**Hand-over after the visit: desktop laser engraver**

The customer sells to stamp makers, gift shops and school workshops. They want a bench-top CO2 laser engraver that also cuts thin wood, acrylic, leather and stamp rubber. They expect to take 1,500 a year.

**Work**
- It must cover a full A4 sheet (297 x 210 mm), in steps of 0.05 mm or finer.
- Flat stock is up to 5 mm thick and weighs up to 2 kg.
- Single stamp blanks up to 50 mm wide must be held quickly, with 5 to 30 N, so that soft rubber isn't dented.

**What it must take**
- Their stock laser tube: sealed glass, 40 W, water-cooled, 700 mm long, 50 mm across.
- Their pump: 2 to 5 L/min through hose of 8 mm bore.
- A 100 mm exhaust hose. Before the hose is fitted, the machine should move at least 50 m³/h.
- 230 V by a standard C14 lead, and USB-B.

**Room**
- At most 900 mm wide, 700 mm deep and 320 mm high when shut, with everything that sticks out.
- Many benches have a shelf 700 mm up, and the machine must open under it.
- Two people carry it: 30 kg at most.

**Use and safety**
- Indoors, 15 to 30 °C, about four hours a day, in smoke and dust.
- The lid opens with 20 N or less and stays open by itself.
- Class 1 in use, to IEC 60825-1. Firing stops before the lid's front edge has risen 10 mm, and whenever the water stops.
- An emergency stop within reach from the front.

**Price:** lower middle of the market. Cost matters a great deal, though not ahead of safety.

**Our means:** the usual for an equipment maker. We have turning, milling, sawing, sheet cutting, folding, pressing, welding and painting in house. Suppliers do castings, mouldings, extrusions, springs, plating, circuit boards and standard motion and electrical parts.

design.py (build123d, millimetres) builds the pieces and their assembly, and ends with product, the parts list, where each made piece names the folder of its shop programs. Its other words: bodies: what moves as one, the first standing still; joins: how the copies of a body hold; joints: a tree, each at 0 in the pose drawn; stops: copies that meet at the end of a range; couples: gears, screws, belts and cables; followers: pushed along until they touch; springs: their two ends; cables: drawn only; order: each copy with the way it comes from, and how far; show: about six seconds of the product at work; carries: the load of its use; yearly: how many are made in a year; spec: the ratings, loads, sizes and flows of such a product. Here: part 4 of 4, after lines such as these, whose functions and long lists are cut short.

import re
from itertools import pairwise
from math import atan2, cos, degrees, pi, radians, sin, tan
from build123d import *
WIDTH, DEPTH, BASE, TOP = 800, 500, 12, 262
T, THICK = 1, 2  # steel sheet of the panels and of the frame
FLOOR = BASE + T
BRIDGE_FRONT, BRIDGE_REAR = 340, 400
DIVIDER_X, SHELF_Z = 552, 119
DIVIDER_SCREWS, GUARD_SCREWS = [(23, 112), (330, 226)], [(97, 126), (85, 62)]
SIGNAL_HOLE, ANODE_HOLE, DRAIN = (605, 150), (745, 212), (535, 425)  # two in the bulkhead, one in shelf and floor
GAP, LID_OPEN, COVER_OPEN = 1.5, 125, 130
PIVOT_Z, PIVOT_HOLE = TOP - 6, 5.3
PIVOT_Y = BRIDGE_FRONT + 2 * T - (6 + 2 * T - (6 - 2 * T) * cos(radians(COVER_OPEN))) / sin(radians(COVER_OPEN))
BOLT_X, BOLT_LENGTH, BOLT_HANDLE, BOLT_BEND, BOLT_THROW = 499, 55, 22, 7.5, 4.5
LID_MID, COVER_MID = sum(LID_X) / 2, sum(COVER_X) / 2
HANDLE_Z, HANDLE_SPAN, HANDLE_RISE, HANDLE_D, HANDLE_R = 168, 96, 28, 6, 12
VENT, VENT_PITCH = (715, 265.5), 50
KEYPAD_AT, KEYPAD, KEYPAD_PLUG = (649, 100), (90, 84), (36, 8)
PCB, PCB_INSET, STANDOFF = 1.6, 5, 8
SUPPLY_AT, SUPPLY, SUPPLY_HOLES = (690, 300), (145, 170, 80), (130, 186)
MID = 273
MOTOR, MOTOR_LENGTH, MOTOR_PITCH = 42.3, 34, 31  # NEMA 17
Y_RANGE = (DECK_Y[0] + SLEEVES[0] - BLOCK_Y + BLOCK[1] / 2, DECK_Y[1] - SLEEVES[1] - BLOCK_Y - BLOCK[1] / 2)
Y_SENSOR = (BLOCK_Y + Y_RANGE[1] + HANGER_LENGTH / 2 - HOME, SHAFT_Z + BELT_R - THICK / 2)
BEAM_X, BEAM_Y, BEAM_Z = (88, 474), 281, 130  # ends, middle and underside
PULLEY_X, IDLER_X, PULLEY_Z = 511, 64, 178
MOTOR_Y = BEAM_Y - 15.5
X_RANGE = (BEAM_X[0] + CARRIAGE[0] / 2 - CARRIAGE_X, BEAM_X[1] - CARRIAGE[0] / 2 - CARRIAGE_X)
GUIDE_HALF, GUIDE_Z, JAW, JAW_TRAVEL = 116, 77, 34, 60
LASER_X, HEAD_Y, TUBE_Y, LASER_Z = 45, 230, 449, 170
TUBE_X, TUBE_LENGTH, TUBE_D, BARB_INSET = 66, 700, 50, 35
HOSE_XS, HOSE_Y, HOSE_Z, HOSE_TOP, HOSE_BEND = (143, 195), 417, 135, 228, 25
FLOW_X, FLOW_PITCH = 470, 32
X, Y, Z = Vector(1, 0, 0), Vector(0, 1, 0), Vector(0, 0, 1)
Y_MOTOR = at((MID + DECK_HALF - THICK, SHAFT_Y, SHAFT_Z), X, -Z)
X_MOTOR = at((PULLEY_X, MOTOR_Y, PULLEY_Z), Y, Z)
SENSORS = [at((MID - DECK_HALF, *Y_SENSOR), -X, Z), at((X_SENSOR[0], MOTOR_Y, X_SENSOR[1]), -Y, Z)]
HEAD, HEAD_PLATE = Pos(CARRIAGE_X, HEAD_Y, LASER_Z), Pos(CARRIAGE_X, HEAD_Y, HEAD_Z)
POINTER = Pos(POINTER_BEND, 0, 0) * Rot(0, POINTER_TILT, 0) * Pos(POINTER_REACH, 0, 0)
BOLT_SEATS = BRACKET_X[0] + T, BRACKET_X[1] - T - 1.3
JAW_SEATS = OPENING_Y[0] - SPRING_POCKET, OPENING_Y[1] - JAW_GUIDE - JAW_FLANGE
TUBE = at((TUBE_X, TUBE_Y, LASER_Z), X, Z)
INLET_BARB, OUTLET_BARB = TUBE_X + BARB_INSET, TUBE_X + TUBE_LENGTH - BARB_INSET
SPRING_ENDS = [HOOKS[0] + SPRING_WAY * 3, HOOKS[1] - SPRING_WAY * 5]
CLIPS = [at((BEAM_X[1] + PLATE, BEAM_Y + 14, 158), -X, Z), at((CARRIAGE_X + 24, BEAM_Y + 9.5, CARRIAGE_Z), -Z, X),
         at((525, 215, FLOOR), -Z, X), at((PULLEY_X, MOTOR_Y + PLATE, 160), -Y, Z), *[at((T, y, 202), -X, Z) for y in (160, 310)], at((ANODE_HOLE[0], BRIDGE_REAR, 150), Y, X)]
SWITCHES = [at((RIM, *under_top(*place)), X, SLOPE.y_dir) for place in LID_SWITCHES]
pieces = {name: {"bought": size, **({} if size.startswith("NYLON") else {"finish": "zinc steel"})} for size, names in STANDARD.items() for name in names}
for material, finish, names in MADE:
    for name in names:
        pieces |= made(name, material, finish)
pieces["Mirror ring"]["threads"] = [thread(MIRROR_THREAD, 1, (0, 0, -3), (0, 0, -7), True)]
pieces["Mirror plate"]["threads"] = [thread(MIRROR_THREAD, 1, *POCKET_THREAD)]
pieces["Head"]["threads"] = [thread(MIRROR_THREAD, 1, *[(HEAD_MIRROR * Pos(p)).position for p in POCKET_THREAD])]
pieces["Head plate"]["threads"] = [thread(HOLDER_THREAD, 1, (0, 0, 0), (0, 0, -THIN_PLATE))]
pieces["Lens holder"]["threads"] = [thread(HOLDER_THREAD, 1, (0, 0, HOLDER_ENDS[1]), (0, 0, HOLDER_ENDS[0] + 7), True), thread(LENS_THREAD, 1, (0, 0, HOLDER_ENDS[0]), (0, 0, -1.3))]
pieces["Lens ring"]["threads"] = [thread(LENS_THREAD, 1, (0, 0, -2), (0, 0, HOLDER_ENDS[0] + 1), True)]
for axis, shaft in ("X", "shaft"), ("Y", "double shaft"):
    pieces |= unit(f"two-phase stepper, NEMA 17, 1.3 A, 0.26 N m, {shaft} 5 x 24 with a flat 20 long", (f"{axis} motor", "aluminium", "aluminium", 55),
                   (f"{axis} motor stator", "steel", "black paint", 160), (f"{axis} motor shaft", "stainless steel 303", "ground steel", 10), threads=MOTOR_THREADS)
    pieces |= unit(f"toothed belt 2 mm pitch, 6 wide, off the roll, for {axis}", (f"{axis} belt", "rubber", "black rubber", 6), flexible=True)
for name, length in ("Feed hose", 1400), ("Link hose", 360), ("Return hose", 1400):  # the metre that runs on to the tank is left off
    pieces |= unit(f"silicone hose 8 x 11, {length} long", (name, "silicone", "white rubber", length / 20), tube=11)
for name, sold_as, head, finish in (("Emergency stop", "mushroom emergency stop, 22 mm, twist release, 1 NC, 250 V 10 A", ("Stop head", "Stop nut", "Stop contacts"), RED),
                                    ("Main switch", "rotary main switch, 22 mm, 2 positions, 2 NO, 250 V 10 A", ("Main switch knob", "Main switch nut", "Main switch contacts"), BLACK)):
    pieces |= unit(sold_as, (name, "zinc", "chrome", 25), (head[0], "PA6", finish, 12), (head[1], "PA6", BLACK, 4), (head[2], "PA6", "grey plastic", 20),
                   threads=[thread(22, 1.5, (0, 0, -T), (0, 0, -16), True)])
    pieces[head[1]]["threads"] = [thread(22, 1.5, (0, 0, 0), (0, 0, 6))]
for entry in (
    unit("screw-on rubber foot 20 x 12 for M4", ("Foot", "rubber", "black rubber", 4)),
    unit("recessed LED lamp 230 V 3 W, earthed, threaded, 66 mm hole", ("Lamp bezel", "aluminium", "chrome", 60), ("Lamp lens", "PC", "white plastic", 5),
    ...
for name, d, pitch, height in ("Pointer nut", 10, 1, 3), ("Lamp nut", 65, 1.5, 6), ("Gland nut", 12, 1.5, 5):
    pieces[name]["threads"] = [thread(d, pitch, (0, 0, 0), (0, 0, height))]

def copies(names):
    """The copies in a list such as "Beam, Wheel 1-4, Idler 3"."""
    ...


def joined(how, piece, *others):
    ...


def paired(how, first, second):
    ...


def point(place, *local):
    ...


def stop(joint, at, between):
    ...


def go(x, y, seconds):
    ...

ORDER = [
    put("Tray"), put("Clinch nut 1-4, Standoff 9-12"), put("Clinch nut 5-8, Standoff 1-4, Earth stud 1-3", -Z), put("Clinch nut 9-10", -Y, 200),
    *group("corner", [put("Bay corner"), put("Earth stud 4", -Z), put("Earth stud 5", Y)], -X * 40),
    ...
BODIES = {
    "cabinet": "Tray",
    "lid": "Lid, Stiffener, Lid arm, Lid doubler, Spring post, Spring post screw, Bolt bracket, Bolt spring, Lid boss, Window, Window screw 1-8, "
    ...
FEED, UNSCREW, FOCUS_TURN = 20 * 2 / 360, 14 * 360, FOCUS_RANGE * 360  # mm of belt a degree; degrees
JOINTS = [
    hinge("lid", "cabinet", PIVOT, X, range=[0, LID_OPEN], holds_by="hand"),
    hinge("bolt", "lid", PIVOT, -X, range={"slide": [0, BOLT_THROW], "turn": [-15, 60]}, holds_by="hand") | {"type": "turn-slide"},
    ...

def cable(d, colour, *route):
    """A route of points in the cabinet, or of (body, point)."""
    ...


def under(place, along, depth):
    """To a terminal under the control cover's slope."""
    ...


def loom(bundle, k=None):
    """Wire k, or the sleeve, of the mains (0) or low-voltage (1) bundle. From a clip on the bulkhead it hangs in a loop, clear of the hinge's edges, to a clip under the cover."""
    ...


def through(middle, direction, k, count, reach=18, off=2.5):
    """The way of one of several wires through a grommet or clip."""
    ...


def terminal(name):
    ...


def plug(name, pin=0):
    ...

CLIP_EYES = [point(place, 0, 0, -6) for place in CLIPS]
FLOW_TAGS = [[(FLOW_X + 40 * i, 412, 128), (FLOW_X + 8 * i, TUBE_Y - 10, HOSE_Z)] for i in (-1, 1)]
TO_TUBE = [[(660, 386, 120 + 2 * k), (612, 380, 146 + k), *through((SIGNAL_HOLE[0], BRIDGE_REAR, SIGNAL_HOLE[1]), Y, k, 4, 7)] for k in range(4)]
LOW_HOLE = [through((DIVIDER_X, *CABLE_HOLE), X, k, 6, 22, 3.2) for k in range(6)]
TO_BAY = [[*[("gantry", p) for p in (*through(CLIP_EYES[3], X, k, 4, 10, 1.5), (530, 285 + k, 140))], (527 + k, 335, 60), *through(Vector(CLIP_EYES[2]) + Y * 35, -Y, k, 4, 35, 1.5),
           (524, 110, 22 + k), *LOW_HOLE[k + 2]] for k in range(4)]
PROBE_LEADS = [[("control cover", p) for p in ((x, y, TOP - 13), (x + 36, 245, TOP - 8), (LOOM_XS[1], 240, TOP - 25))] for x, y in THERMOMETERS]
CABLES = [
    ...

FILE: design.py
    cable(1.5, "yellow", *[point(SWITCHES[k], x, -y, z) for k, x, y, z in ((0, 8, 9.2, 3.2), (0, 8, 14, 0), (1, -8, 14, 0), (1, -8, 9.2, 3.2))]),
    cable(1.5, "black", *terminal("ground"), *TO_TUBE[1], (560, 406, 130), *FLOW_TAGS[1]),
    *[cable(1.5, colour, *terminal(name), *plug("supply", pin)) for pin, name, colour in ((-1, "0 V", "black"), (0, "24 V", "red"), (1, "fire", "white"))],
    *[cable(1.5, colour, *terminal(name), *loom(1, 3 + i), ("control cover", (VENT[0] + 3 * i, VENT[1], TOP - T - 25))) for i, name, colour in ((-1, "24 V", "red"), (1, "0 V", "black"))],
    # A sheathed cable of three or four cores is drawn as one, and ends at one terminal
    cable(3.5, "grey", *terminal("keypad"), *loom(1, 3), *under((KEYPAD_AT[0] + KEYPAD_PLUG[0], KEYPAD_AT[1]), KEYPAD_PLUG[1], STANDOFF + PCB)),
    cable(3.5, "black", *[("gantry", p) for p in (point(X_MOTOR, -MOTOR / 2, 0, -30), (PULLEY_X, MOTOR_Y - 8, 142), (494, 272, 143))], *TO_BAY[0], *plug("X motor")),
    cable(3.5, "black", point(Y_MOTOR, MOTOR / 2, 0, -30), (440, 70, 28), *LOW_HOLE[0], *plug("Y motor")),

    # The X sensor's wire is pressed into the beam's lower slot.
    cable(2.5, "black", *[("gantry", p) for p in (point(SENSORS[1], -4.5, 0, 10), (80, 250, 142), (100, 252, 134), (110, 275, 126), *[(x, BEAM_Y, BEAM_Z + 3.5) for x in (130, 150, 400, 420)],
                                                  (440, 270, 126), (450, 250, 128), (465, 250, 140), (486, 256, 140), (490, 274, 150))], *TO_BAY[1], *plug("X home")),
    cable(2.5, "black", point(SENSORS[0], -8.5, 0, 8), (80, Y_SENSOR[0], 45), (86, 340, 26), (110, 110, 18), *LOW_HOLE[1], *plug("Y home")),
    # The pointer's lead is coiled, so that it follows the carriage behind the X beam without sagging; drawn straight
    *[cable(1.2, "black", *[("carriage", p) for p in (point(HEAD_PLATE * POINTER, 0, i, 10), (262 + i, 248, 194), point(CLIPS[1], i, 0, -6), (262, 316 + i, 190))],
            *[("gantry", p) for p in ((478, 318 + i, 175), point(CLIPS[0], i, 0, -6), (492, 282, 158 + i))], *TO_BAY[k], *plug("pointer", i / 2)) for k, i in ((2, -1), (3, 1))],
    # The anode lead, insulated for 40 kV, has a clip and a grommet of its own, 45 or more from all other wires.
    cable(4.5, "red", *[(ANODE_HOLE[0], SUPPLY_AT[1] + SUPPLY[1] / 2 + y, z) for y, z in ((0, 70), (8, 90))], CLIP_EYES[6], (ANODE_HOLE[0], BRIDGE_REAR - 18, ANODE_HOLE[1] - 20),
          *through((ANODE_HOLE[0], BRIDGE_REAR, ANODE_HOLE[1]), Y, 0, 1, 10, 0), (755, 432, 228), *[point(TUBE, x, 0, TUBE_LENGTH - 6) for x in (45, 20)]),
    cable(2, "black", *terminal("cathode"), *TO_TUBE[2], (580, 405, 195), (540, 405, 212), (140, 405, 212), (85, 425, 222), *[point(TUBE, x, 0, 6) for x in (42, 20)]),
    # One probe is taped to the hose, the other to the supply.
    cable(2, "black", *PROBE_LEADS[0], *loom(1, 5)[::-1], *TO_TUBE[3], (570, 412, 135), (FLOW_X + 60, TUBE_Y - 5.5, HOSE_Z)),
    cable(2, "black", *PROBE_LEADS[1], *loom(1, 6)[::-1], (630, 330, FLOOR + SUPPLY[2])),
    # The control cover's stay cord, 570 long, from a standoff of the divider to a screw of the handle
    cable(2, "white", (DIVIDER_X + STANDOFF / 2, GUARD_SCREWS[0][0] + 2, GUARD_SCREWS[0][1]), (DIVIDER_X + 5, 118, 100), (575, 180, 25), (680, 175, 18), (680, 60, 18), (615, 30, 25),
          (612, 25, 125), ("control cover", (COVER_MID - HANDLE_SPAN / 2, T + THICK + 2, HANDLE_Z)))]

product = {
    "name": "Desktop CO2 laser engraver", "yearly": 1500, "pieces": pieces,
    "bodies": {name: copies(names) for name, names in BODIES.items()},
    "joins": [
        *joined("weld", "Tray", "Left side, Right side, Divider tab, Partition"), *joined("weld", "Bridge", "Left side, Right side, Pivot lug, Partition, Lid rest 1-2"),
        *joined("weld", "Left side", "Bay corner, Spring anchor, Lid stud"), *joined("weld", "Lid", "Stiffener, Lid arm, Lid doubler, Lid boss, Bolt bracket, Handle backing 1"),
        *joined("weld", "Control cover", "Handle backing 2, Loom post 1-2"), *joined("weld", "Fan plate", "Spigot"),
        # Self-clinching parts hold by the sheet that flows into their grooves, not by interference
        *joined("press", "Tray", "Clinch nut 1-10, Standoff 1-4, Standoff 9-12, Earth stud 1-3"), *joined("press", "Bay corner", "Earth stud 4-5"),
        *joined("press", "Shelf", "Clinch nut 11-14, Lock nut 2, Panel nut 6-8, Panel nut 11-14, Earth stud 7"), *joined("press", "Bridge", "Panel nut 3-5"),
        *joined("press", "Divider", "Lock nut, Panel nut 1-2, Standoff 13-14, Earth stud 6"), *joined("press", "Duct", "Panel nut 9-10"),
        *joined("press", "Control cover", "Standoff 5-8, Earth stud 8"), *joined("press", "Tube cover", "Earth stud 9"), *joined("press", "Lid arm", "Earth stud 11"),
        *joined("press", "Frame", "Frame nut 1-16, Sensor nut 1-2, Earth stud 10"),
        *[join for k in (1, 2, 3, 4) for join in joined("press", f"Rod plate {k}", f"Dowel {2 * k - 1}-{2 * k}")],
        # The bush is 0.04 tight in a reamed hole, the collars bite with their teeth, and the sleeves are stretched on.
        *joined("press", "Frame", "Shaft bush"), *joined("press", "Spring bolt", "Bolt collar 1-2"),
        *paired("press", "Y rod 1-2, Y rod 1-2", "Front sleeve 1-2, Rear sleeve 1-2"), *joined("press", "Tube ends", "Pin sleeve 1-2"),
        *joined("snap", "Control cover", "Rocker switch 1-3, Thermometer 1-2"), *joined("snap", "Divider", "Grommet 1"), *joined("snap", "Jaw", "Jaw bush 1-4"),
        *joined("snap", "Tray", "Mains inlet, Grommet 3-4"), *joined("snap", "Partition", "Grommet 2"), *joined("snap", "Shelf", "Grommet 6-7"),

        *joined("snap", "Bay corner", "Grommet 5"), *joined("snap", "Left side", "Hole plug"), *paired("snap", "Pivot pin 1-2", "Clip 1-2"),
        *joined("glue", "Control cover", "Overlay"), *joined("glue", "Divider", "Lock pad"), *joined("glue", "Exhaust fan", "Fan cord"), *joined("clamp", "Gland", "Fan cord"),

        *paired("glue", "End plate 2, Carriage plate, Tray, Motor plate, Left side, Left side, Shelf", "Cable clip 1-7"), *paired("glue", "Thermometer 1-2", "Thermometer glass 1-2"),
        *joined("glue", "Laser tube", "Tube ends, Tube pad 1-2"), *paired("clamp", "Tube strap 3-4", "Tube pad 1-2"),
        *joined("solder", "Keypad board", "Key switch 1-8, Power display, Firing LED"),
        *paired("tie", "Hose tie 1-4", "Return hose, Link hose, Link hose, Feed hose"),
        # The hoses are stretched over barbs; outside they run on to the user's tank and pump
        *paired("press", "Flow switch, Flow switch, Laser tube, Laser tube", "Return hose, Link hose, Link hose, Feed hose")],
    "joints": JOINTS,
    "stops": [
        stop("lid", 0, "Lid, Lid rest"), stop("lid", LID_OPEN, "Lid, Tray"), stop("control cover", 0, "Control cover, Tray"),
        stop("control cover", COVER_OPEN, "Control cover, Bridge"),  # its stay cord takes the weight just before
        stop("bolt.slide", 0, "Bolt collar 1, Bolt bracket"), stop("bolt.slide", BOLT_THROW, "Bolt collar 2, Bolt bracket"),
        stop("tube cover", 0, "Tube cover, Shelf"), stop("focus", FOCUS_TURN, "Lens holder, Head"),
        stop("gantry", Y_RANGE[0], "Ball bush 2, Front sleeve 2"), stop("gantry", Y_RANGE[1], "Ball bush 2, Rear sleeve 2"),
        stop("carriage", X_RANGE[0], "Carriage plate, End plate 1"), stop("carriage", X_RANGE[1], "Carriage plate, End plate 2"),
        stop("jaw", 0, "Jaw, Clamp bar 2"), stop("jaw", JAW_TRAVEL, "Jaw, Frame")],
    "couples": [
        {"follows": "gantry", "drive": "Y drive", "ratio": FEED, "between": copies("Belt clamp 2, Pulley 2"), "belt": "Y belt-2"},
        {"follows": "carriage", "drive": "X drive", "ratio": FEED, "between": copies("Belt clamp 3, Pulley 3"), "belt": "X belt-1"},
        *[{"follows": idler, "drive": drive, "between": copies(f"Idler {k}, Pulley {k}"), "belt": belt}
          for k, idler, drive, belt in ((1, "left idler", "Y drive", "Y belt-1"), (2, "right idler", "Y drive", "Y belt-2"), (3, "X idler", "X drive", "X belt-1"))],
        *[{"follows": f"wheel {k}", "drive": "carriage", "between": copies(f"Wheel {k}, Beam"), "friction": True} for k in (1, 2, 3, 4)]],
    "followers": [{"joint": f"switch lever {k}", "between": copies(f"Lid switch lever {k}, Lid"), "toward": -1} for k in (1, 2)],
    "springs": [
        *[{"copy": f"Jaw spring-{k}", "from": ["cabinet", [MID + i * GUIDE_HALF, JAW_SEATS[0], GUIDE_Z]], "to": ["jaw", [MID + i * GUIDE_HALF, JAW_SEATS[1], GUIDE_Z]]}
          for k, i in ((1, -1), (2, 1))],
        {"copy": "Bolt spring-1", "from": ["lid", [BOLT_SEATS[0], PIVOT_Y, PIVOT_Z]], "to": ["bolt", [BOLT_SEATS[1], PIVOT_Y, PIVOT_Z]]},
        {"copy": "Lid spring-1", "from": ["cabinet", list(SPRING_ENDS[0])], "to": ["lid", list(SPRING_ENDS[1])]}],
    "cables": CABLES, "order": ORDER,
    "show": [
        {"light": True, "seconds": 0.2}, *[go(x, y, 0.6) for x, y in ((170, 0), (170, -130), (-60, -130), (-60, -70))],
        {"move": {"lid": LID_OPEN}, "seconds": 0.9}, *[go(x, y, 0.5) for x, y in ((170, -80), (-60, -90), (170, -100), (0, -110))],
        {"move": {"lid": 0}, "seconds": 0.9}, go(0, 0, 0.4)],
    "carries": [{"on": ["Bed-1"], "newtons": 30}],
    "spec": {
        "size": [WIDTH, None, None], "grams": 27000, "volts": 230, "watts": 400,
        "mates": [["Motor plate-1", "NEMA 17"], ["Frame-1", "NEMA 17"]],
        "work": [{"drive": drive, "by": "motor", "out": out, "travel": span[1] - span[0], "newtons": 10, "rated": 200}  # the drivers are set to 1 A
                 for drive, out, span in (("X drive", "carriage", X_RANGE), ("Y drive", "gantry", Y_RANGE))],
        "flows": [{"of": "water", "bar": 0.3, "in": [INLET_BARB, TUBE_Y, LASER_Z + 22], "out": [FLOW_X - 28, TUBE_Y, HOSE_Z], "bore": 5}]},
}
